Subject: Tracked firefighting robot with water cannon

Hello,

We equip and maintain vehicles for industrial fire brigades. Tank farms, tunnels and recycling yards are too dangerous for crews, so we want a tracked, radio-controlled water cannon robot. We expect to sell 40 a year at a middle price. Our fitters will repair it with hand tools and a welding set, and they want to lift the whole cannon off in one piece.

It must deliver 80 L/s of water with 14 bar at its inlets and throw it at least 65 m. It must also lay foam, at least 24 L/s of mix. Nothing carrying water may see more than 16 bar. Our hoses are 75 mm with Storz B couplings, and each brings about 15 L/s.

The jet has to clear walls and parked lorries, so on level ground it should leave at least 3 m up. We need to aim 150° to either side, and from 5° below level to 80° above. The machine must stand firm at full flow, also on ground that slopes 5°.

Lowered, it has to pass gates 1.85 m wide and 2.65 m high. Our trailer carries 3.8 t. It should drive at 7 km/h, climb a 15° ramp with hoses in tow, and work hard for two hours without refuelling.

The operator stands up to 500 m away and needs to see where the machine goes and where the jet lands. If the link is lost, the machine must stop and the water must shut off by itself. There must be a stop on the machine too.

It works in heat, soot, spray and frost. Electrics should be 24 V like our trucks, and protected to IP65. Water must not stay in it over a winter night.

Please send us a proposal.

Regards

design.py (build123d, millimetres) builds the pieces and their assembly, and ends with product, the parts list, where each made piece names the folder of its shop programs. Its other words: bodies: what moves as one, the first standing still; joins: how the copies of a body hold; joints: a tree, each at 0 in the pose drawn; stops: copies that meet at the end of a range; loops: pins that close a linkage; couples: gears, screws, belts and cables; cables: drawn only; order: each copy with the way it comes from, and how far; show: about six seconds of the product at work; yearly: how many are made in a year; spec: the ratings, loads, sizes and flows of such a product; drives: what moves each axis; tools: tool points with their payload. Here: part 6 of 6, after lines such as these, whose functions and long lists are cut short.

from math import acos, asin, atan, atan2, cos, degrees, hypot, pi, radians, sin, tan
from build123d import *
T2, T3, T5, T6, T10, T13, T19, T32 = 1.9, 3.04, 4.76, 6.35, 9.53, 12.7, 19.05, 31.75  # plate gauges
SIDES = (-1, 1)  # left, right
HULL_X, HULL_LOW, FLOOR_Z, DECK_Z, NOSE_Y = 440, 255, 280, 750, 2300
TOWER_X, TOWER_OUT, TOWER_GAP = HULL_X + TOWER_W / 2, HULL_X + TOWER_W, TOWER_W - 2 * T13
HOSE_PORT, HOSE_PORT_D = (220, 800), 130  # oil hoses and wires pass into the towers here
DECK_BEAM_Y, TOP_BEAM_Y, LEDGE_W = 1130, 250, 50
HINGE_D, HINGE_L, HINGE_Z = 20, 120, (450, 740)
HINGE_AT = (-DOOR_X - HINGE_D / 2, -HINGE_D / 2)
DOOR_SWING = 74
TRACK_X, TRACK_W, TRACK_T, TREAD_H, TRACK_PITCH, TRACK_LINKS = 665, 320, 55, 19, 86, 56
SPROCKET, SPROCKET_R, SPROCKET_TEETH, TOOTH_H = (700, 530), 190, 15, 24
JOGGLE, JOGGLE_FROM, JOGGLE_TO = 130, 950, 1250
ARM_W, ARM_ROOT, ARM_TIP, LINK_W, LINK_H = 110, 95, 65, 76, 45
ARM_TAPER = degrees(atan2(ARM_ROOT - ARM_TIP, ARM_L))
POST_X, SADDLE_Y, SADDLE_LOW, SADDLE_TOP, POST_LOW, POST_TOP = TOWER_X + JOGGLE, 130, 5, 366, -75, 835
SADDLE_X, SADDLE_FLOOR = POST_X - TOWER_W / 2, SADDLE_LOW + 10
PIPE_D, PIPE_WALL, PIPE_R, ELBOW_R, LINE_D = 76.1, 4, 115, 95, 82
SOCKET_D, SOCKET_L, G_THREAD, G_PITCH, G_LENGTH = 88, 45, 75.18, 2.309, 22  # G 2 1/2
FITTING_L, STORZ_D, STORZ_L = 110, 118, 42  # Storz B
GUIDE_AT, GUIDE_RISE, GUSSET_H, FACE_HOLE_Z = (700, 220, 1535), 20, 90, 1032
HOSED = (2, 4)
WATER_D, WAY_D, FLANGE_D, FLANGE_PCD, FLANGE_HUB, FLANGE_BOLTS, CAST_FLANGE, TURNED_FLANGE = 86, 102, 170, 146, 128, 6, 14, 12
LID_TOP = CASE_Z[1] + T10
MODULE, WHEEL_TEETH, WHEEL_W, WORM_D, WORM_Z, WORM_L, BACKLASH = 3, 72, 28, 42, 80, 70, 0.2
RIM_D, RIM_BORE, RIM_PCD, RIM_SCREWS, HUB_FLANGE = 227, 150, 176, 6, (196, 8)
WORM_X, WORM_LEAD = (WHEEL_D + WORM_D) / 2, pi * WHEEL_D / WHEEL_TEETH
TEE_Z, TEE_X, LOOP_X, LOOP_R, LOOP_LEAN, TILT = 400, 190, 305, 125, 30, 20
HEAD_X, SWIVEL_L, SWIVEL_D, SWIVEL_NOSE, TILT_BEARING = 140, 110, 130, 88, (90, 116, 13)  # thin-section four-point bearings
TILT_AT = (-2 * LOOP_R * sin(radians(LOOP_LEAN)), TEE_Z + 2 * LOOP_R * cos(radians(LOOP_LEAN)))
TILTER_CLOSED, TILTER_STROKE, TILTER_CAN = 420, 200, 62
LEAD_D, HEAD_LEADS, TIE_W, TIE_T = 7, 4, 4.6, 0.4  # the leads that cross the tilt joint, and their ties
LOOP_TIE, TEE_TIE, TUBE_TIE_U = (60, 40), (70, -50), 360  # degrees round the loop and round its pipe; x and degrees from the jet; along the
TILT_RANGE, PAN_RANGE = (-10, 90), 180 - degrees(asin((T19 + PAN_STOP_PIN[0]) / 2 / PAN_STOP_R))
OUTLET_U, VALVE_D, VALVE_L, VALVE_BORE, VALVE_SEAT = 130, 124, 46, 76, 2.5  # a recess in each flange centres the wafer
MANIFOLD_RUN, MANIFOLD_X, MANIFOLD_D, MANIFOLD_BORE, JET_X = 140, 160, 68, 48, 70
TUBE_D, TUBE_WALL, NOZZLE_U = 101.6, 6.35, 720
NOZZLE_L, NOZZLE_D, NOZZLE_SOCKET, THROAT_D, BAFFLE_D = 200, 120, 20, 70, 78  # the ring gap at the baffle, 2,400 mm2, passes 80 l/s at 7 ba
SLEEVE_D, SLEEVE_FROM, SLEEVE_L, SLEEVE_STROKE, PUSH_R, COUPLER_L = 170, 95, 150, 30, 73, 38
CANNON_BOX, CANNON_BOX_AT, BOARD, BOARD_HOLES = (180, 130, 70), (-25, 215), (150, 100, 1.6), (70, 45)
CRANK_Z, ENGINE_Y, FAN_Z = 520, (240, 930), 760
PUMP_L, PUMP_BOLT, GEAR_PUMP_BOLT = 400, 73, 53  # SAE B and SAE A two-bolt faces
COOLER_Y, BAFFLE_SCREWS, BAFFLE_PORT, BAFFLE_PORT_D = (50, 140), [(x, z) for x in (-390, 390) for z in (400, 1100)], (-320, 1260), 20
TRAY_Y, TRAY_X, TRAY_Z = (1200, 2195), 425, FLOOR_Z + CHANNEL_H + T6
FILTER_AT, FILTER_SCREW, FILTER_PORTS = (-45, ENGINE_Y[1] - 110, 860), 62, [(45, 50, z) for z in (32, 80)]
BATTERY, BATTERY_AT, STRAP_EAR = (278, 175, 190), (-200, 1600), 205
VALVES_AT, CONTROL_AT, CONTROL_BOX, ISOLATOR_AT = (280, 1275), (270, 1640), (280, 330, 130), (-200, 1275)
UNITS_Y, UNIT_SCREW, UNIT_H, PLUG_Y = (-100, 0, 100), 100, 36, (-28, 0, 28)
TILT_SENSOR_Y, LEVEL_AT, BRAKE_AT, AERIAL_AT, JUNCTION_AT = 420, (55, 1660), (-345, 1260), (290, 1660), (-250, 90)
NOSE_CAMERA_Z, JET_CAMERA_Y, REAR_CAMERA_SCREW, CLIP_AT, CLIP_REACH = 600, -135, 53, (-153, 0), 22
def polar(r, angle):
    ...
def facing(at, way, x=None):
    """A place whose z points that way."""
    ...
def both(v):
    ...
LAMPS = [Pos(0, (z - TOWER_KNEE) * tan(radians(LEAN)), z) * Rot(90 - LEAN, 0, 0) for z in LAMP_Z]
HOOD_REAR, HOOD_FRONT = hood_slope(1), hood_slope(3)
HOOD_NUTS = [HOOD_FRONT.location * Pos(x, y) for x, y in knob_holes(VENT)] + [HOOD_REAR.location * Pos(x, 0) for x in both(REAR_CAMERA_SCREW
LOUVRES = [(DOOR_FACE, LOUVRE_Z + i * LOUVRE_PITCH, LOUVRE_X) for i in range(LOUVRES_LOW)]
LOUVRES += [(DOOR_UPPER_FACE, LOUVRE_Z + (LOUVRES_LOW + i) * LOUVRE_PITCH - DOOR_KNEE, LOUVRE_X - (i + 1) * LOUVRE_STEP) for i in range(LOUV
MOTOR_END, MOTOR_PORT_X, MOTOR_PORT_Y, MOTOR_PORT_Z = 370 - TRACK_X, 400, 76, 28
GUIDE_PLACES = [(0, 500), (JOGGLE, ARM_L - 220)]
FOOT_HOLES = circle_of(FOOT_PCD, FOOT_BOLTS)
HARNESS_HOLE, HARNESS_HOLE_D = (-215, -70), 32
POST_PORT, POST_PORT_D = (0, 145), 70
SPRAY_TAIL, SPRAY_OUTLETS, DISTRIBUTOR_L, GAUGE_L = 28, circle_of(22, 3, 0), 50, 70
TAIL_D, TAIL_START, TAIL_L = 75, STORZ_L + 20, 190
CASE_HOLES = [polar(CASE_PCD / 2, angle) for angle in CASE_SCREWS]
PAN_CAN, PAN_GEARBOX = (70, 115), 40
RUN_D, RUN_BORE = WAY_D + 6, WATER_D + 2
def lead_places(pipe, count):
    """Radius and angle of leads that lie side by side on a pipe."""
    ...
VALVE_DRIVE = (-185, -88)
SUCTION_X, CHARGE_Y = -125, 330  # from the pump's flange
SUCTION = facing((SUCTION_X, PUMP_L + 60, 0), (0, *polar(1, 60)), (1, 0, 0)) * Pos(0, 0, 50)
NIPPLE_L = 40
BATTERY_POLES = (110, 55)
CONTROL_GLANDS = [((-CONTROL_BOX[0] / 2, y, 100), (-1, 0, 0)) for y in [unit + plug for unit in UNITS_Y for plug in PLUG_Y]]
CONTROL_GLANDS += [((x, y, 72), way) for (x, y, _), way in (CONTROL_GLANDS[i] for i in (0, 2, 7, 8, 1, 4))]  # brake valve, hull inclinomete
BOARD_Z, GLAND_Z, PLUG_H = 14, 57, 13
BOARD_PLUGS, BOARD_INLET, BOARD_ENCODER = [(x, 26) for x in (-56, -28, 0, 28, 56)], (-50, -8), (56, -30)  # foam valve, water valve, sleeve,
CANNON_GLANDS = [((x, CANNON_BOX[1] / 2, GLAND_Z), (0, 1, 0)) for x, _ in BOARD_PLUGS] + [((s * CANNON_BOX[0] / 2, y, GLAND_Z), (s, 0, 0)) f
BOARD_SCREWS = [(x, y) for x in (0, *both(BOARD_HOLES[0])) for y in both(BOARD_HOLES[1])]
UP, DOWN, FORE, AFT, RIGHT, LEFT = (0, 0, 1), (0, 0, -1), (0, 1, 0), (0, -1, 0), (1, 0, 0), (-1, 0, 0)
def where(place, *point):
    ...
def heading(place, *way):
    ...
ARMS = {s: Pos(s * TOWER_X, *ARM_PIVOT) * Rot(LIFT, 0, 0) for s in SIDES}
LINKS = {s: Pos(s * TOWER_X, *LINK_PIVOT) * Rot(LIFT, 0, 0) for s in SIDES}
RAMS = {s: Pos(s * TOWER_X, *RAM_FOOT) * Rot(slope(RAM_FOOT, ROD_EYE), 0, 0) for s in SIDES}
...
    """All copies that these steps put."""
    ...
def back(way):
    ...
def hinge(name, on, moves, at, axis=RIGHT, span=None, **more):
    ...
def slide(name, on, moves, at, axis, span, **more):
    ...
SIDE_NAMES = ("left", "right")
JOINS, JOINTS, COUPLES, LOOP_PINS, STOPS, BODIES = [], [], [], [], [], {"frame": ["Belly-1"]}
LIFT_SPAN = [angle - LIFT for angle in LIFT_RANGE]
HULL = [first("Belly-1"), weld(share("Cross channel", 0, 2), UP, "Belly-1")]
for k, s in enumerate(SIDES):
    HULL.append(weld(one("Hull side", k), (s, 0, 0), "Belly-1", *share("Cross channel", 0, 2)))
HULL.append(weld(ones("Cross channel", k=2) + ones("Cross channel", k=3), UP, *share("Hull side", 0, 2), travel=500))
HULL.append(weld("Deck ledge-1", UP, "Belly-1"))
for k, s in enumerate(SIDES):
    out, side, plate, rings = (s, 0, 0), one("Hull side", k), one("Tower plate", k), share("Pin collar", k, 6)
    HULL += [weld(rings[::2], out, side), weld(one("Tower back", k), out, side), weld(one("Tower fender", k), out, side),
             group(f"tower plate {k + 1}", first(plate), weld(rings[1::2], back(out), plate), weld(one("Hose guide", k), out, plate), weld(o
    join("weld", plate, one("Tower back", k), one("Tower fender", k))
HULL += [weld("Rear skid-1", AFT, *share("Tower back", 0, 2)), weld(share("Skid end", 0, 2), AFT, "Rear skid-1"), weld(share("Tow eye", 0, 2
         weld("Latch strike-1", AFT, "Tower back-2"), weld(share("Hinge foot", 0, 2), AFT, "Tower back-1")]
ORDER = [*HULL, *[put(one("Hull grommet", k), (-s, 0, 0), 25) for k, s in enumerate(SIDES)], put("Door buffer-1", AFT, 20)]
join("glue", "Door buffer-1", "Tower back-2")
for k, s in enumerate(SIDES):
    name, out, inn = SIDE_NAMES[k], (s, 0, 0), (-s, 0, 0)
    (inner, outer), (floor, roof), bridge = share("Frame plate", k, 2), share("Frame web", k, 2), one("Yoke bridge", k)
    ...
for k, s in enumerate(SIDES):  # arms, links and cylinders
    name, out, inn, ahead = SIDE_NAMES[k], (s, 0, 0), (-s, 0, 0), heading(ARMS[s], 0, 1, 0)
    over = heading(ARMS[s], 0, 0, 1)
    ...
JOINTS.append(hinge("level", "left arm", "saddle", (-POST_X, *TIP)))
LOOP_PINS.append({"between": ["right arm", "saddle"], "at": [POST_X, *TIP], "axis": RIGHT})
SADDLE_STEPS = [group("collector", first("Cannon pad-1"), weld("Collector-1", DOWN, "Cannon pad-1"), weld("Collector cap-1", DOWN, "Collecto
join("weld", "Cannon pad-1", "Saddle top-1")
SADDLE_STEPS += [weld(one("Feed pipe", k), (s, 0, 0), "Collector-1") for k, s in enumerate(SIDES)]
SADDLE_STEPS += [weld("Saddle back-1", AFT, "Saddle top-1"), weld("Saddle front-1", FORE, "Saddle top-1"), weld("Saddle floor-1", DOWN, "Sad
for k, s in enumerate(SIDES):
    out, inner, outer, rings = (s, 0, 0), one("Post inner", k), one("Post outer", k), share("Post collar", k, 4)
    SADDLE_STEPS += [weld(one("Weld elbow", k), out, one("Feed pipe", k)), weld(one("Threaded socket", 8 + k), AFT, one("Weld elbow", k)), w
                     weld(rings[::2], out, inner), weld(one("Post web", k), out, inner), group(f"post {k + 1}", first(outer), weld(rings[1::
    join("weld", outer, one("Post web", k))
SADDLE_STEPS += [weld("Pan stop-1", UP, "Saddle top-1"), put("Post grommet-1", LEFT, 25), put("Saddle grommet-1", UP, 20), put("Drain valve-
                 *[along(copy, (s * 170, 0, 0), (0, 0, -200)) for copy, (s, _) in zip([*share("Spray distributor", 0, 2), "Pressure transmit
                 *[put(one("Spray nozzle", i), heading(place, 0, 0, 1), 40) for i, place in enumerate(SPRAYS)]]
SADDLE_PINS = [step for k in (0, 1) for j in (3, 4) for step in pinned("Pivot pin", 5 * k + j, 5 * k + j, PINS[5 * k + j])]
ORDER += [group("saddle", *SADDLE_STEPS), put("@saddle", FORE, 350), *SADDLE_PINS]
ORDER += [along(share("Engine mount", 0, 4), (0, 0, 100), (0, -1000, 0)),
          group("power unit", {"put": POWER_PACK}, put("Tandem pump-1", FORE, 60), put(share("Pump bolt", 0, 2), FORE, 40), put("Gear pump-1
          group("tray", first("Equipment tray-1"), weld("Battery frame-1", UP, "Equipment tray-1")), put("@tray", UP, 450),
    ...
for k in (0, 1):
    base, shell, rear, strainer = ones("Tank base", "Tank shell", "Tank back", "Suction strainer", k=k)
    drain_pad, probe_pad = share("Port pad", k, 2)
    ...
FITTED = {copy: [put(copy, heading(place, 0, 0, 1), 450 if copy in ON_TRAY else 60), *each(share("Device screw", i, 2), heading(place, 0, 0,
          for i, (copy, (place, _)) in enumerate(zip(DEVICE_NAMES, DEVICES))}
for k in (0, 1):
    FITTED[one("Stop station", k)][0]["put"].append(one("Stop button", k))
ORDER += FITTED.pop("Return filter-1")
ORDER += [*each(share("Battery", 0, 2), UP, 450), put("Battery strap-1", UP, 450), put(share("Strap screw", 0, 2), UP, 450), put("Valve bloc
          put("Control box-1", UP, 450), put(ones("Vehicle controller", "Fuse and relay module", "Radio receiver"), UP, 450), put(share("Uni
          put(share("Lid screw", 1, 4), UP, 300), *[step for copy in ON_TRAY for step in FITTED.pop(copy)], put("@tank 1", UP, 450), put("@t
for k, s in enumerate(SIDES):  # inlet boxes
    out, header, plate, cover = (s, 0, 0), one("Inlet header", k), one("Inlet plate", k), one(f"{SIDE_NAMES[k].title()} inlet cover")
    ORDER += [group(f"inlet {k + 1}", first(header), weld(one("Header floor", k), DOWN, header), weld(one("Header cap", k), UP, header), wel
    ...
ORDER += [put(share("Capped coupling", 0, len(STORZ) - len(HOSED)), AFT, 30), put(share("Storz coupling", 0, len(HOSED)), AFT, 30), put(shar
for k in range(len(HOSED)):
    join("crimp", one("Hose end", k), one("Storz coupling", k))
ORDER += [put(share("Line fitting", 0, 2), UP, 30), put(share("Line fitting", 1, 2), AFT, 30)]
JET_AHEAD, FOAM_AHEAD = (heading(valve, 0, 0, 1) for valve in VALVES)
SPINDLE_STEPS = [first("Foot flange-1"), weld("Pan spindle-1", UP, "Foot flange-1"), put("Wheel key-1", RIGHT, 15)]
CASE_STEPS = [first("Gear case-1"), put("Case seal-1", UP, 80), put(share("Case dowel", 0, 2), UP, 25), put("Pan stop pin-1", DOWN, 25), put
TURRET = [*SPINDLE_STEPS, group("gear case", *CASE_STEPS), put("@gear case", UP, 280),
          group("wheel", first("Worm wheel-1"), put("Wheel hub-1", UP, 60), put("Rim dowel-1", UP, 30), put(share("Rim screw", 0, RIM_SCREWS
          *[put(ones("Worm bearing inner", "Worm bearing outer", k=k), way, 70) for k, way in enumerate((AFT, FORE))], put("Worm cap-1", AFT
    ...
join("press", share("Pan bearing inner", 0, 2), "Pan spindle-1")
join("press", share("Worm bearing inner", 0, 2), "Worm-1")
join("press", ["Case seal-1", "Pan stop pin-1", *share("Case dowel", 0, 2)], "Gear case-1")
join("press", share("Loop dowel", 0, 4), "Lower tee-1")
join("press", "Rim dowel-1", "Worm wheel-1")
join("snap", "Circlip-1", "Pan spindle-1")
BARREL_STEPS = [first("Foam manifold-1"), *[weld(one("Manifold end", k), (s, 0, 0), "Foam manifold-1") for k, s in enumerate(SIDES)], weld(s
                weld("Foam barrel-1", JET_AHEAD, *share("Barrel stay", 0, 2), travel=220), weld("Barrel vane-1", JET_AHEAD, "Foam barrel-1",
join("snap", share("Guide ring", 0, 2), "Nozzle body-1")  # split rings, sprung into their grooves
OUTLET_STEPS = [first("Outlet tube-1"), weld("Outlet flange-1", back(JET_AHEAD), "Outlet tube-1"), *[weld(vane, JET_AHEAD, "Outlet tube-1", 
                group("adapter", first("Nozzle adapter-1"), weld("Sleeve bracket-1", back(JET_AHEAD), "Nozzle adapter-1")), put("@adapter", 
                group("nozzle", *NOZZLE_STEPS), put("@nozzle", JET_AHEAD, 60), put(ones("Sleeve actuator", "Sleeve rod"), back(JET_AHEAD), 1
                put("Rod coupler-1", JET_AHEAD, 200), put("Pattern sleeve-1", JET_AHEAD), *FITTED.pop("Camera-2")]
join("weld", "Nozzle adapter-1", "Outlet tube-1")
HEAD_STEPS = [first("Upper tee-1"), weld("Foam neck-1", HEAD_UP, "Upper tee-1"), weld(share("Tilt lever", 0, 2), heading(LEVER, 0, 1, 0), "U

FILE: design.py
for k, s in enumerate(SIDES):
    out = (s, 0, 0)
    HEAD_STEPS += [put(one("Flange seal", 5 + k), out, 20), put(one("Swivel spigot", k), out), put(share("Flange screw", 4 + k, FLANGE_BOLTS), out, 30), put(one("Swivel nut", k), out, 100),
                   put(ones("Tilt bearing inner", "Tilt bearing outer", k=k), out, 80), put(one("Swivel circlip", k), out, 55), put(one("Swivel seal", k), out, 30), put(one("Swivel housing", k), out, 90), put(one("Flange seal", 3 + k), out, 20)]
    join("press", one("Tilt bearing inner", k), one("Swivel spigot", k))
    join("snap", one("Swivel circlip", k), one("Swivel spigot", k))
for k, (way, name, steps) in enumerate(((JET_AHEAD, "outlet", OUTLET_STEPS), (FOAM_AHEAD, "foam branch", BARREL_STEPS))):
    HEAD_STEPS += [put(ones("Valve body", "Valve disc", k=k), way, 60), group(name, *steps), put(f"@{name}", way, 40), *each(share("Valve screw", k, FLANGE_BOLTS), way, 72)]
TURRET += [group("head", *HEAD_STEPS)]
for k, s in enumerate(SIDES):
    TURRET += [put(share("Loop dowel", k, 2), (s, 0, 0), 20), put(one("Flange seal", 1 + k), (s, 0, 0), 20), put(one("Loop", k), (s, 0, 0), 60), *each(share("Flange screw", k, FLANGE_BOLTS), (s, 0, 0), 28)]
    TURRET += [along("@head", (15, 0, 0), (0, 0, 500))] * (k == 0) + each(share("Flange screw", 2 + k, FLANGE_BOLTS), (-s, 0, 0), 28)
TURRET += [put(ones("Tilt actuator", "Tilt rod"), AFT), put(share("Clevis pin", 0, 2), RIGHT, 50), put(share("E-clip", 0, 2), AFT, 15)]
for tie, pipe in (("Loop tie-1", "Loop-1"), ("Loop tie-2", "Loop-1"), ("Tee tie-1", "Upper tee-1"), ("Tube tie-1", "Outlet tube-1")):
    TURRET.append({"put": [tie], "in_place": "tied"})
    join("tie", tie, pipe)
FOOT = [put("Flange seal-1", UP, 20), put("@cannon", UP, 600),
        *[put(one("Foot bolt", i), DOWN, 450) if abs(y) > abs(x) else along(one("Foot bolt", i), (0, 0, -88), (x / 2, 0, 0), (0, 250, 0)) for i, (x, y) in enumerate(FOOT_HOLES)]]
ORDER += [group("cannon", *TURRET), *FOOT]  # built and pressure-tested on the bench
for k in (0, 1):
    join("snap", one("E-clip", k), one("Clevis pin", k))

DOOR_STEPS = [first("Door-1"), *[weld(one("Louvre blade", i), FORE, "Door-1") for i in range(len(LOUVRES))], weld(share("Hinge top", 0, 2), LEFT, "Door-1"), put(ones("Latch cup", "Latch handle"), AFT, 60),
              put(share("Latch screw", 0, 2), AFT, 20), put(share("Latch nut", 0, 2), FORE, 12)]
ORDER += [group("door", *DOOR_STEPS), along("@door", (0, 0, 45), (0, -200, 0)),
          group("hood", first("Hood-1"), *[weld(ones("Hood side", "Hood cheek", k=k), (s, 0, 0), "Hood-1") for k, s in enumerate(SIDES)],
                *[put(one("Hood nut", i), heading(place, 0, 0, -1), 10) for i, place in enumerate(HOOD_NUTS)]), put("@hood", UP, 800), put(share("Hood screw", 0, 6), UP, 20),
          put("Hood grille-1", HOOD_FRONT.z_dir, 60), put(share("Star knob", 0, 4), HOOD_FRONT.z_dir, 20),
          group("deck", first("Deck-1"), put([*share("Filler grommet", 0, 2), "Isolator grommet-1"], UP, 20)), put("@deck", UP, 60), put(share("Deck screw", 0, 6), UP, 20), put(share("Filler cap", 0, 2), UP, 20),
          put("Deck hatch-1", UP, 60), put(share("Star knob", 1, 4), UP, 20), put(share("Tail lamp", 0, 6), heading(LAMPS[0], 0, 0, 1), 60), put(share("Lamp screw", 0, 12), heading(LAMPS[0], 0, 0, 1), 60),
          *[step for steps in FITTED.values() for step in steps]]
join("press", share("Hood nut", 0, len(HOOD_NUTS)), "Hood-1")

SWIVEL_SHELLS = share("Swivel housing", 0, 2) + share("Swivel nut", 0, 2) + share("Tilt bearing outer", 0, 2) + share("Flange seal", 0, 5)[1:]
BODIES["left arm"] += members(FITTED["Inclinometer-1"])
BODIES["right link"] += members(FITTED["Inclinometer-3"])
BODIES["saddle"] = [*members([*SADDLE_STEPS, *SADDLE_PINS, *SPINDLE_STEPS, *FOOT, *FITTED["Junction box-1"]]), *share("Line fitting", 1, 2), *share("Pan bearing inner", 0, 2),
                    *ones("Worm wheel", "Wheel hub", "Pan spacer", "Circlip"), *share("Rim screw", 0, RIM_SCREWS), "Rim dowel-1", *share("Pan seal", 0, 2)]
BODIES["turret"] = [*members(CASE_STEPS), *ones("Case lid", "Worm cap", "Pan motor", "Pedestal", "Lower tee", "Driver box", "Driver board", "Driver lid", "Clevis pin", "E-clip", "P-clip", "Clip screw"),
                    *SWIVEL_SHELLS, *share("Loop", 0, 2), *share("Loop dowel", 0, 4), *share("Loop tie", 0, 2),
                    *share("Pan bearing outer", 0, 2), *share("Worm bearing outer", 0, 2), *share("Case screw", 0, 6), *share("Motor screw", 0, 4), *share("Pedestal screw", 0, len(CASE_HOLES)),
                    *share("Flange screw", 0, 4 * FLANGE_BOLTS), *share("Driver box screw", 0, 2), *share("Board screw", 0, len(BOARD_SCREWS)), *share("Lid screw", 0, 4)]
BODIES |= {"worm": ["Worm-1", "Pan motor output-1", *share("Worm bearing inner", 0, 2)], "tilt actuator": ["Tilt actuator-1"], "tilt rod": ["Tilt rod-1"], "sleeve": ones("Pattern sleeve", "Sleeve rod", "Rod coupler"),
           "water disc": ["Valve disc-1"], "foam disc": ["Valve disc-2"], "latch": ["Latch handle-1"], "door": [copy for copy in members(DOOR_STEPS) if copy != "Latch handle-1"]}
BODIES["head"] = [copy for copy in members(HEAD_STEPS) if not any(copy in copies for copies in BODIES.values())] + ones("Clevis pin", "E-clip", k=1) + ones("Tee tie", "Tube tie")

JOINTS += [
    hinge("pan", "saddle", "turret", where(CANNON, 0, 0, LID_TOP), UP, both(PAN_RANGE)),  # with the barrel below level the controller keeps it off the posts and the water lines
    hinge("worm", "turret", "worm", where(WORM, 0, 0, 0), FORE),
    hinge("tilt", "turret", "head", where(HEAD, 0, 0, 0), span=[angle - TILT for angle in TILT_RANGE]),
    hinge("tilt actuator", "turret", "tilt actuator", (0, *TILT_PINS[0])),
    slide("tilt rod", "tilt actuator", "tilt rod", (0, *TILT_PINS[1]), heading(TILTER, 0, 1, 0), (TILTER_CLOSED - TILTER_L, TILTER_CLOSED + TILTER_STROKE - TILTER_L)),
    slide("pattern", "head", "sleeve", where(NOZZLE, 0, 0, SLEEVE_FROM), JET_AHEAD, (-SLEEVE_STROKE, 0)),
    *[hinge(f"{name} valve", "head", f"{name} disc", where(valve, 0, 0, VALVE_L / 2), span=span) for name, valve, span in zip(("water", "foam"), VALVES, ((0, 90), (-90, 0)))],  # water stands open, foam shut
    hinge("door", "frame", "door", (*HINGE_AT, HINGE_Z[0]), DOWN, (0, DOOR_SWING), after={"latch": 90}, lifts_off=True, holds_by=["Latch handle-1", "Latch strike-1"]),
    hinge("latch", "door", "latch", where(LATCH, 0, 0, 0), FORE, holds_by=["Latch cup-1", "Latch handle-1"]),
]
LOOP_PINS.append({"between": ["tilt rod", "head"], "at": [0, *TILT_PINS[1]], "axis": RIGHT})
STOPS += [{"joint": "pan", "at": angle, "between": ["Pan stop pin-1", "Pan stop-1"]} for angle in both(PAN_RANGE)]  # the controller halts 3 degrees short of them
COUPLES.append({"follows": "worm", "drive": "pan", "ratio": WHEEL_TEETH, "between": ["Worm-1", "Worm wheel-1"]})

# Electrics
# Rail 1: 24 V from two 12 V 74 Ah batteries in series and the 60 A alternator. The isolator feeds the starter (250 A, 50 mm2) and, through its 80 A fuse, the fuse and relay module (10 mm2).
# Rail 2: 24 V 10 A, fused, for the vehicle controller, the radio receiver, cameras, inclinometers, pressure transmitter, level probes and lamps.
# Rail 3: 24 V 40 A behind the safety relay. In the module it splits: a 10 A fuse for pump controls, valve block, brake valve and the engine's run solenoid,
#   and a 25 A fuse for the cannon (21 A with all its drives at full load), whose lead is 2.5 mm2 all the way to three pairs of 9 A pins on the driver board.
# Rail 4: 3.3 V 0.2 A, made on the driver board, for its processor, current amplifiers, line drivers and the tilt feedback.
# Rail 5: 5 V 0.01 A, made on the driver board, for the gate drivers of the pan and tilt bridges.
# Stop: both channels of the safety relay run in series through the button on each tower, the radio receiver's stop contacts and the controller's safety outputs.
#   The receiver's contacts open with the stop button on the operator's console, and 0.5 s after the link is lost, so nobody has to go near the machine to stop it.
# Travel motors: controller outputs, 2 x 1.2 A a side, to the pump's controls, ramped at 0.15 g; speed pickups to controller inputs.
# Track brakes: a controller output, 0.8 A, to the brake valve, which gives them charge pressure. With the sticks in neutral the pump slows the tracks, and the valve vents only once both pickups read standstill.
# Lift cylinders: controller outputs, 2 x 1.2 A, to the valve block; load-holding valves on the barrels. The inclinometers on left arm, right link and hull report on CAN; their differences give the lift angle twice.
# Engine: harness from the controller for start, run solenoid, speed, oil pressure and temperature; the fan is driven by the engine.
# Pan motor (7 A, 1.5 mm2, plug J6) and tilt actuator (12 A, 2.5 mm2, with its feedback, plug J5): full bridges on the driver board, two 9 A pins a lead. Shunts trip them at 8 and 14 A.
#   The pan locks by its worm, the tilt by the actuator's mechanical brake, which needs no output.
# Pan encoder: its own screened cable of three pairs to plug J8: 24 V through a 0.2 A fuse, and SSI clock and data on an RS-422 transceiver with surge diodes and termination.
# Sleeve actuator and both valves (1 A each): bridges on the driver board, plugs J4, J3 and J2, 0.75 mm2. A valve is open only while it is powered, so a stop, a blown fuse or a cut lead shuts the jet off.
# Water pressure: the relief valves open at 15 bar and spill 60 l/s together at 16, so a pump that forces more than that into a shut cannon exceeds 16. The pressure transmitter (CAN) only reports, and warns over 15 bar; it never shuts a valve.
# Stability: the controller opens one valve at a time, and limits the lift by the hull's slope. It holds the tracks to 0.5 m/s while the arms are above level, a valve is open or was in the last 6 s,
#   or the two lift angles differ; faster than that, neither lift nor valves answer. Its second channel opens the safety relay at 0.6 m/s. See "loads".
# Lamps and work lights (54 W): switched output of the radio receiver. Nose, aiming and rear cameras and the aerial: coaxial leads to the radio receiver.
# Leads outside the hull run in glass-fibre fire sleeve. The six spray nozzles need no power: they run whenever the lines are charged.
def on(body, place, *points):
    """Points of a cable that this body carries: x, y, z in that place, then the cable's direction where it matters."""
    return [[body, where(place, *p[:3]), *[heading(place, *way) for way in p[3:]]] for p in points]


def fixed(*points):
    return on("frame", Location(), *points)


def cable(d, *runs, finish="black rubber"):
    return {"d": d, "finish": finish, "through": [point for run in runs for point in run]}


def from_control(i):
    """From a module's socket out through its gland."""
    (x, y, z), way = CONTROL_GLANDS[i]
    return on("frame", CONTROL, (-48 if z > 90 else -64, y, UNIT_H + 16, UP), (x + 25, y, z, way), (x - 20, y, z, way))


def from_driver(i):
    """From a socket on the driver board out through its gland."""
    (x, y, z), way = CANNON_GLANDS[i]
    return on("turret", DRIVER, (*[*BOARD_PLUGS, BOARD_INLET, BOARD_ENCODER][i], BOARD_Z + BOARD[2] + PLUG_H, UP), (x - 6 * way[0], y - 6 * way[1], z, way), (x + 20 * way[0], y + 20 * way[1], z, way))


def backward(run):
    return [[body, at, *[back(way) for way in ways]] for body, at, *ways in reversed(run)]


def lane(side, i):
    """Under the deck beam, past the engine and through the hull's side into the tower."""
    x, z, (dy, dz) = side * (415 - 22 * (i % 3)), 650 - 24 * (i // 3), polar(38, 60 * i)
    y, port_z = HOSE_PORT[0] + dy, HOSE_PORT[1] + dz
    return fixed((x, DECK_BEAM_Y + 60, z, AFT), (x, DECK_BEAM_Y - 120, z, AFT), (side * (360 + dy / 2), y + 150, port_z, AFT), (side * (HULL_X + T13 / 2), y, port_z, (side, 0, 0)))


def up_the_arm(x, z):
    """Round the left arm's root, along its top and through the post into the saddle."""
    top = [(x - JOGGLE * joggle, y, ARM_ROOT + T10 + 12 - y * tan(radians(ARM_TAPER))) for y, joggle in ((60, 0), (GUIDE_PLACES[0][1], 0), (JOGGLE_FROM, 0), (JOGGLE_TO, 1), (GUIDE_PLACES[1][1], 1))]
    return (fixed((x - TOWER_X - 30, 150, 950), (x - TOWER_X, 95, 1180, UP)) + on("left arm", ARMS[-1], (*top[0], FORE), *top[1:])
            + on("saddle", SADDLE, (-SADDLE_X - T13 / 2, POST_PORT[0], POST_PORT[1] + z, RIGHT), (-450, 0, 100 + z)))


def into_junction(dx):
    return on("saddle", SADDLE, (JUNCTION_AT[0] + dx, SADDLE_Y - 30, JUNCTION_AT[1], FORE), (JUNCTION_AT[0] + dx, SADDLE_Y, JUNCTION_AT[1], FORE))


def lamp_lead(lamp, way):
    """At a tail lamp's back, going in or coming out."""
    return on("frame", lamp, (0, 0, 0, way))


def round_the_pan(dx):
    """Up through the saddle's top, and in a loop of a metre, which follows the pan to either stop, to the clip on the turret."""
    x, y = HARNESS_HOLE[0] + dx, HARNESS_HOLE[1]
    return (on("saddle", SADDLE, (x, -20, 95), (x, y - 10, 200, UP), (x, y, SADDLE_TOP + 10, UP), (x - 55, 50, 500), (x - 85, 190, 590, UP), (x - 85, 20, 665, AFT), (x - 45, -200, 600, DOWN))
            + on("turret", P_CLIP, (dx - CLIP_REACH, -60, 11, FORE), (dx - CLIP_REACH, 20, 11, FORE)))


def over_the_tilt(i):
    """The i-th lead, tied along the left loop and again on the upper tee, both times round the tilt axis. Between them it arches over the swivel, with 50 more than either end of the tilt needs."""
    (on_loop, loop_angle), (on_tee, tee_angle) = (lead_places(pipe, HEAD_LEADS)[i] for pipe in (WAY_D, RUN_D))
    swivel = CANNON * facing((-HEAD_X - SWIVEL_L, *TILT_AT), RIGHT, FORE) * Rot(0, 0, LOOP_LEAN - LOOP_TIE[1] + loop_angle)
    return ([point for place in LOOP_WAY for point in on("turret", place, (*polar(on_loop, loop_angle), 0, UP))] + on("turret", swivel, (118, 0, -22, (3, 0, 2)))
            + on("head", TEE_WAY * Rot(0, 0, tee_angle), (118, 0, -52, (-2, 0, 1)), (on_tee, 0, 0, UP), (on_tee + 28, 0, 30, RIGHT)))


def spray_hose(k, i, *points):
    """From the i-th outlet of a distributor to its nozzle."""
    (u, v), s = SPRAY_OUTLETS[i], SIDES[k]
    return cable(10, on("saddle", DISTRIBUTORS[k], (u, -s * v, DISTRIBUTOR_L, UP)), on("saddle", SADDLE, *[(s * x, y, z) for x, y, z in points]), on("saddle", SPRAYS[3 * k + i], (0, 0, -SPRAY_TAIL, UP)), finish=STAINLESS)


CABLES = []
for k, s in enumerate(SIDES):
    name, out, inn, tail = SIDE_NAMES[k], (s, 0, 0), (-s, 0, 0), STORZ[HOSED[k]]
    CABLES += [
        cable(LINE_D, on("frame", RISERS[k], (0, 0, SOCKET_L + FITTING_L, UP)), fixed((s * GUIDE_AT[0], *GUIDE_AT[1:], (0, -0.2, 1))), on(f"{name} link", LINKS[s], (s * 160, 170, 450), (s * 140, 600, 640)),
              on("saddle", UNIONS[k] * Pos(0, 0, SOCKET_L), (0, 0, FITTING_L, DOWN)), finish=STAINLESS),  # braided water line
        cable(75, on("frame", tail, (0, 0, TAIL_L, UP)), fixed(((-680, 780)[k], -750, 380), ((-650, 830)[k], -1700, 40, AFT)), finish="#d42a2e plastic"),  # fire hose
        *[cable(24, on("frame", PUMP, (s * 90, 170 + 80 * k, SPROCKET[1] - CRANK_Z + dz, out)), fixed((s * MOTOR_PORT_X, SPROCKET[0] + MOTOR_PORT_Y, SPROCKET[1] + dz, AFT))) for dz in both(MOTOR_PORT_Z)],  # travel circuit
        *[cable(16, fixed((VALVES_AT[0] + 35 * s + dx, VALVES_AT[1] + 30 - 20 * i, TRAY_Z + 110, UP)), fixed((120, 1360 - 20 * i, 680, LEFT), (-290, 1360 - 20 * i, 680, LEFT)) * (s < 0), lane(s, i),
                on(f"{name} barrel", RAMS[s], (dx, -20, -56, FORE), (dx, 70, -52, FORE))) for i, dx in enumerate(both(11))],  # lift circuit
        *[cable(6, lamp_lead(lower, DOWN), lamp_lead(upper, UP)) for lower, upper in zip(TAIL_LAMPS[3 * k:3 * k + 2], TAIL_LAMPS[3 * k + 1:])],
        cable(6, lamp_lead(TAIL_LAMPS[3 * k + 2], DOWN), fixed((s * TOWER_X, 165, 1590, UP)), on("frame", LIGHTS[k], (0, 0, -25, UP), (0, 0, 0, UP))),
        spray_hose(k, 0, (190, 70, 190)), spray_hose(k, 1, (330, 20, 140)), spray_hose(k, 2, (280, -8, 135), (430, -60, 125)),
        cable(12, on("frame", BRAKE, (12 * s - 12, -25, 34, AFT)), fixed((-390, 950, 390)) if s < 0 else fixed((-290, 1090, 330), (0, 1020, 320, RIGHT), (350, 930, 350)),
              fixed((s * MOTOR_PORT_X, SPROCKET[0] + 54, SPROCKET[1] - 54, (0, -1, 1)))),  # brake release
    ]
OIL_OUT, OIL_BACK, FUEL_OUT, FUEL_BACK = (on("frame", place, (0, 0, NIPPLE_L, UP)) for place in NIPPLES)
POLES = [[on("frame", battery, (x, BATTERY_POLES[1], BATTERY[2], UP)) for x in both(BATTERY_POLES[0])] for battery in BATTERIES]
TO_LOOP = [on("turret", CANNON, (x, 345, 250, UP), (x - 40, y, z)) for x, y, z in ((-90, 205, 410), (-70, 200, 440), (-50, 195, 470))]
CABLES += [
    cable(48, OIL_OUT, fixed((SUCTION_X, 1570, 643, AFT)), on("frame", PUMP * SUCTION, (0, 0, 0, DOWN))),  # suction, DN38
    cable(34, on("frame", PUMP, (SUCTION_X, PUMP_L + 35, 0, AFT), (SUCTION_X, CHARGE_Y, 0, AFT))),  # on to the charge pump, DN25
    *[cable(14, fixed((s * MOTOR_PORT_X, SPROCKET[0], SPROCKET[1] - 76, DOWN), (s * 350, SPROCKET[0] + 80, 385), (s * 240, 970, 400)), on("frame", PUMP, (s * 90, 110, -60, (-s, 0, 0)))) for s in SIDES],  # the motors' case drains
    cable(12, on("frame", PUMP, (-90, 205, -60, LEFT)), fixed((-260, 1145, 415)), on("frame", BRAKE, (24, -25, 34, FORE))),  # charge pressure to the brake valve
    cable(12, on("frame", BRAKE, (22, 0, 60, UP)), fixed((-265, 1205, 485)), on("frame", PUMP, (-90, 250, -50, RIGHT))),  # its vent, to the pump's case
    cable(18, on("frame", PUMP, (90, 200, -55, RIGHT)), fixed((270, 1060, 445), (330, 850, 445, AFT), (335, 500, 450), (360, 140, 480, AFT))),  # the pump's case, to the cooler
    cable(18, on("frame", PUMP, (45, PUMP_L + 60, 0, RIGHT)), fixed((150, 1350, 570), (VALVES_AT[0] - 72, VALVES_AT[1] - 30, TRAY_Z + 110, DOWN))),  # pressure
    cable(20, fixed((VALVES_AT[0] + 60, VALVES_AT[1] - 35, TRAY_Z + 110, UP), (340, 1100, 630, AFT), (340, 600, 640), (360, 140, 640, AFT))),  # return to the cooler
    cable(28, fixed((-340, 140, 660, FORE), (-290, 450, 730), (-265, 720, 880)), on("frame", FILTER, (*FILTER_PORTS[0], LEFT))),  # cooler to return filter
    cable(28, on("frame", FILTER, (*FILTER_PORTS[1], RIGHT)), fixed((-265, 925, 790), (-335, 1120, 640, FORE), (-305, 1500, 645)), backward(OIL_BACK)),  # on to the tank
    cable(12, FUEL_OUT, fixed((285, 1480, 600), (290, 1130, 610), (290, 850, 600), (175, 720, 560, LEFT))),
    cable(10, FUEL_BACK, fixed((190, 1480, 640), (260, 1130, 640), (260, 880, 660), (135, 770, 680, LEFT))),
    cable(32, fixed((-20, 300, 960, UP), (-20, 140, 1110, AFT))),  # coolant
    cable(32, fixed((-175, 300, 520, LEFT), (-320, 140, 500, AFT))),
    cable(12, fixed((-250, 140, 1110, FORE), (-275, 500, 1150), (-270, 750, 1175), (-200, 820, 1180, RIGHT))),  # to the expansion tank
    cable(14, POLES[0][1], fixed((BATTERY_AT[0], BATTERY_AT[1] + BATTERY_POLES[0], 595, RIGHT)), backward(POLES[1][0])),  # the batteries in series
    cable(14, POLES[1][1], fixed((-65, 1410, 635), (-135, 1325, 635)), on("frame", ISOLATOR, (20, 20, 200, DOWN)), finish="red rubber"),
    cable(14, POLES[0][0], fixed((-330, 1400, 610, AFT), (-300, 1130, 605), (-290, 850, 540), (-175, 720, 500, RIGHT))),  # earth, to the engine block
    cable(10, POLES[0][0], fixed((-300, 1430, 600), (-220, 1380, 480)), on("frame", ISOLATOR, (-15, 34, 80, AFT))),  # earth stud of the supply lead
    cable(14, on("frame", ISOLATOR, (-15, -34, 180, AFT)), fixed((-235, 1080, 620), (-235, 800, 715, AFT)), finish="red rubber"),  # starter
    cable(10, on("frame", ISOLATOR, (15, -34, 180, AFT)), fixed((-150, 1090, 630), (0, 990, 740, RIGHT), (250, 820, 740), (240, 390, 700, AFT)), finish="red rubber"),  # alternator
    cable(10, from_control(0), fixed((70, 1460, 450, AFT), (200, 1425, 426, RIGHT), (VALVES_AT[0], VALVES_AT[1] + 85, TRAY_Z + 60, AFT))),
    cable(10, from_control(1), fixed((55, 1490, 520), (55, 1380, 630)), on("frame", PUMP, (20, 340, 84, AFT))),
    cable(8, on("frame", PUMP, (20, 270, 84, AFT), (20, 180, 84, AFT))),
    *[cable(6, on("frame", PUMP, (s * 45, 130, 84, (s, 0, 0))), fixed((s * 220, 1000, 590), (s * (TRACK_X + MOTOR_END), SPROCKET[0], SPROCKET[1] + 30, (s, 0, 0)))) for s in SIDES],  # speed pickups
    cable(12, from_control(2), fixed((40, 1520, 560), (110, 1380, 640, AFT), (120, 1080, 640), (95, 960, 770), (60, ENGINE_Y[1] - 110, 800, AFT))),  # engine harness
    cable(14, from_control(3), fixed((20, 1520, 440, AFT), (-70, 1410, 420)), on("frame", ISOLATOR, (15, 34, 60, AFT))),  # supply lead

    cable(6, from_control(4), fixed((40, 1620, 600), (-100, 1560, 700), (-340, 1400, 700)), lane(-1, 2), fixed((-570, 170, 900), (-590, 110, 1200, UP), (-601, 200, 1420, FORE), (-601, 300, 1440, FORE)), on("frame", STATIONS[0], (0, 0, 0, UP))),
    cable(6, from_control(14), fixed((78, 1622, 475), (85, 1615, 640), (200, 1600, 712), (385, 1420, 712)), lane(1, 3), fixed((570, 150, 900), (590, 110, 1200, UP), (601, 200, 1420, FORE), (597, 310, 1440, FORE)),
          on("frame", STATIONS[1], (0, 0, -4, UP), (0, 0, 0, UP))),
    cable(6, from_control(13), fixed((80, 1555, 490), (95, 1560, 630), (200, 1530, 695), (385, 1390, 618)), lane(1, 4), fixed((555, 180, 880), (575, 130, 1200, UP), (585, 165, 1450), (597, 215, 1625), (600, 315, 1690)),
          on("right link", LINKS[1], (70, 240, 210), (40, 520, 170)), on("right link", LINK_SENSOR, (28, 0, 20, LEFT)), finish="#d9dadb plastic"),  # its bow over the link pays out as the arms go down
    cable(6, on("frame", LEVEL, (-28, 0, 20, LEFT)), fixed((20, 1780, 400), (-42, 1835, 520, UP), (-42, 1840, 690, UP), (-42, 1900, 740, FORE)), on("frame", PROBES[0], (0, -13.5, 5, FORE))),  # level probes
    cable(6, on("frame", PROBES[0], (0, 13.5, 5, FORE), (45, 55, 5, RIGHT)), on("frame", PROBES[1], (-45, 55, 5, RIGHT), (0, 13.5, 5, AFT))),
    cable(14, from_control(5), fixed((30, 1650, 600), (-100, 1600, 700), (-370, 1420, 690)), lane(-1, 3), up_the_arm(30, -10), into_junction(-36)),  # arm harness: rails 2 and 3, and CAN
    cable(7, from_control(6), fixed((45, 1690, 600), (-100, 1640, 700), (-395, 1440, 690)), lane(-1, 4), up_the_arm(44, 10), into_junction(-18)),  # aiming camera
    cable(6, from_control(9), fixed((60, 1480, 420), (-40, 1425, 385, LEFT), (-290, 1390, 400)), on("frame", BRAKE, (-14, 18, 95, AFT))),
    cable(6, from_control(10), fixed((60, 1580, 405)), on("frame", LEVEL, (28, 0, 20, LEFT))),
    cable(7, from_control(11), fixed((25, 1735, 520), (0, 1720, 660), (-100, 1675, 715), (-375, 1440, 725)), lane(-1, 5), fixed((-478, 205, 900), (-466, 160, 1300, UP), (-466, 175, 1480), (-475, 240, 1650)),
          on("frame", AERIAL, (0, 0, -14, UP), (0, 0, 0, UP))),
    cable(7, from_control(12), fixed((30, 1775, 520), (0, 1755, 660), (-110, 1740, 688), (-250, 1640, 678), (-285, 1400, 706), (-300, 1190, 655, AFT), (-300, 1020, 655, AFT), (-330, 800, 900), (-330, 400, 1230),
                                     (BAFFLE_PORT[0], COOLER_Y[1], BAFFLE_PORT[1], AFT), (-160, 95, 1265)), on("frame", HOOD_REAR.location, (0, 0, -20, UP), (0, 0, 0, UP))),
    cable(7, from_control(7), fixed((10, 1800, 480), (0, 1870, 500, FORE), (0, 2120, 560, FORE)), on("frame", CAMERAS[0], (0, 0, -25, UP), (0, 0, 0, UP))),
    cable(8, from_control(8), fixed((65, 1760, 540), (75, 1720, 670), (200, 1640, 705), (370, 1420, 690)), lane(1, 2), fixed((TOWER_X, 170, 950), (TOWER_X, 80, 1120, UP)), lamp_lead(TAIL_LAMPS[3], UP)),
    cable(6, lamp_lead(TAIL_LAMPS[3], DOWN), fixed((500, 130, 1000), (HULL_X + T13 / 2, 200, 845, LEFT), (330, 215, 1000), (0, 225, 1150, LEFT), (-330, 215, 1000), (-HULL_X - T13 / 2, 220, 800, LEFT), (-510, 140, 950)),
          lamp_lead(TAIL_LAMPS[0], UP)),
    cable(6, on("left arm", SENSOR, (28, 0, 20, RIGHT)), up_the_arm(16, 0)[4:], into_junction(0)),
    cable(6, on("saddle", GAUGE, (0, 0, GAUGE_L, UP)), on("saddle", SADDLE, (-200, 30, 70)), into_junction(10)),
    cable(9, backward(into_junction(38)), round_the_pan(3.5), on("turret", CANNON, (-185, 150, 165)), backward(from_driver(5))),
    cable(LEAD_D, backward(into_junction(28)), round_the_pan(-4.5), on("turret", CANNON, (-200, 150, 220), (-170, 190, 380)), over_the_tilt(3), on("head", HEAD, (-52, 150, -80, FORE)),
          on("head", TUBE_WAY, (lead_places(TUBE_D, 1)[0][0], 0, 0, UP)), on("head", CAMERAS[1], (0, 0, -40, UP), (0, 0, 0, UP))),
    *[cable(LEAD_D, from_driver(i), TO_LOOP[i], over_the_tilt(2 - i), on("head", HEAD, (-75, 160, -85 - 10 * i), (-180, 205, -50 - 15 * i)),
            on("head", VALVES[1 - i], (-40, VALVE_DRIVE[0] - 55, VALVE_L / 2 + 15), (0, VALVE_DRIVE[0], VALVE_L / 2, FORE))) for i in (0, 1)],
    cable(LEAD_D, from_driver(2), TO_LOOP[2], over_the_tilt(0), on("head", HEAD, (-25, 150, -115)), on("head", PUSHER, (0, 0, -170, UP))),
    cable(10, from_driver(3), on("turret", CANNON, (3, 340, 240, UP), (60, 200, 300), (110, 0, 290, AFT)), on("tilt actuator", TILTER, (30, 100, 0, LEFT))),
    cable(8, from_driver(4), on("turret", CANNON, (110, 350, 185, RIGHT)), on("turret", PAN_MOTOR, (PAN_CAN[0], PAN_GEARBOX, PAN_CAN[1], AFT))),
    cable(7, from_driver(6), on("turret", CANNON, (128, 215, 160), (WORM_X, 225, 110)), on("turret", PAN_MOTOR, (0, PAN_GEARBOX, 0, AFT))),  # pan encoder
]

product = {
    "name": "Tracked firefighting water cannon robot",
    "yearly": 40,
    "pieces": PIECES,
    "bodies": BODIES,
    "joins": JOINS,
    "joints": JOINTS,
    "stops": STOPS,
    "loops": LOOP_PINS,
    "couples": COUPLES,
    "drives": [  # the travel motors have spring brakes; the lift is held by its valves, the tilt by its load-holding brake, the cannon's other drives by worms and screws that lock
        *[{"joint": f"{name} track", "by": ones("Travel motor", "Travel drum", k=k), "rated": 2200, "peak": 3300, "speed": 620, "brake": True} for k, name in enumerate(SIDE_NAMES)],
        {"joint": "lift", "by": ["Ram barrel-1", "Ram rod-1"], "rated": 15000, "peak": 16000, "speed": 6, "brake": True},  # on the shortest lever, 290 mm
        {"joint": "right lift", "by": ["Ram barrel-2", "Ram rod-2"], "rated": 15000, "peak": 16000, "speed": 6, "brake": True},  # one axis with "lift": the cylinders share a valve
        {"joint": "pan", "by": ["Pan motor-1", "Pan motor output-1"], "rated": 260, "peak": 295, "speed": 8, "brake": True},  # 72:1 at 40 %; the peak is the motor's 10.3 N m at its 8 A trip
        {"joint": "tilt", "by": ["Tilt actuator-1", "Tilt rod-1"], "rated": 600, "peak": 700, "speed": 6.5, "brake": True},
        {"joint": "pattern", "by": ["Sleeve actuator-1", "Sleeve rod-1"], "rated": 700, "peak": 1000, "speed": 6, "brake": True},
        *[{"joint": f"{name} valve", "by": ones("Valve body", "Valve disc", k=k), "rated": 25, "peak": 30, "speed": 15, "brake": True} for k, name in enumerate(("water", "foam"))],
    ],
    "tools": [{"on": "Nozzle body-1", "at": where(NOZZLE, 0, 0, NOZZLE_L), "payload_kg": 8}],  # the water in the head; the jet's reaction is under "loads"
    "cables": CABLES,
    "order": ORDER,
    "show": [
        {"move": {"lift": LIFT_SPAN[0], "tilt": -20, "water valve": 90}, "seconds": 1.5},
        {"move": {"left track": 360, "right track": 360}, "seconds": 1.5, "steady": True},
        {"move": {"lift": LIFT_SPAN[1], "tilt": 35, "water valve": 0}, "seconds": 2},
        {"move": {"pan": 60, "tilt": 0, "pattern": -SLEEVE_STROKE}, "seconds": 1},
        {"move": {"pan": -60}, "seconds": 1.5},
        {"move": {"pan": 0, "lift": 0, "pattern": 0, "water valve": 90}, "seconds": 1},
        {"move": {"foam valve": -90}, "seconds": 0.5},
    ],
    "spec": {
        "grams": 3400000,
        "size": [2 * TRACK_X + TRACK_W, None, None],
        "volts": 24,
        "ip": 65,
        # At full height the jet tips the machine over its rear idlers with 12.9 kN m against 20.3 that hold (sideways 24.6).
        # To keep that factor of 1.5 on a slope, the controller limits the lift to 33 degrees on 5, to 20 on 10 and to 0 on 15.
        # A skid from the 0.6 m/s trip, going astern with the jet level, lifts the nose 1.3 degrees at most. From 2.2 m/s, with the arms down and no jet, it does not lift.
        "loads": [{"on": "Nozzle body-1", "newtons": 3600, "way": back(JET_AHEAD), "at": where(NOZZLE, 0, 0, NOZZLE_L)},  # the jet's reaction: 3000 N at 80 l/s, 3430 N with 16 bar at the inlets
                  {"on": "Foam manifold-1", "newtons": 1800, "way": back(JET_AHEAD), "at": where(FOAM, 0, MANIFOLD_D / 2, 0)},  # the foam jets' at 16 bar: 515 N m about the tilt axis, 570 with weight and seals
                  {"on": "Tow eye-1", "newtons": 25000, "way": FORE}, *[{"in": copy, "bar": 16} for copy in ones("Inlet header", "Collector", "Feed pipe", "Loop", "Upper tee")]],
        "flows": [{"of": "water", "bar": 10, "in": where(UNIONS[0], 0, 0, SOCKET_L), "out": where(NOZZLE, 0, 25, 100), "open": {"water valve": 0}, "shut": {"water valve": 90}, "bore": 20},
                  {"of": "water", "bar": 10, "in": where(UNIONS[1], 0, 0, SOCKET_L), "out": where(FOAM, JET_X, MANIFOLD_D / 2 + 20, 0), "open": {"foam valve": -90}, "shut": {"foam valve": 0}, "bore": 18}],
    },
}
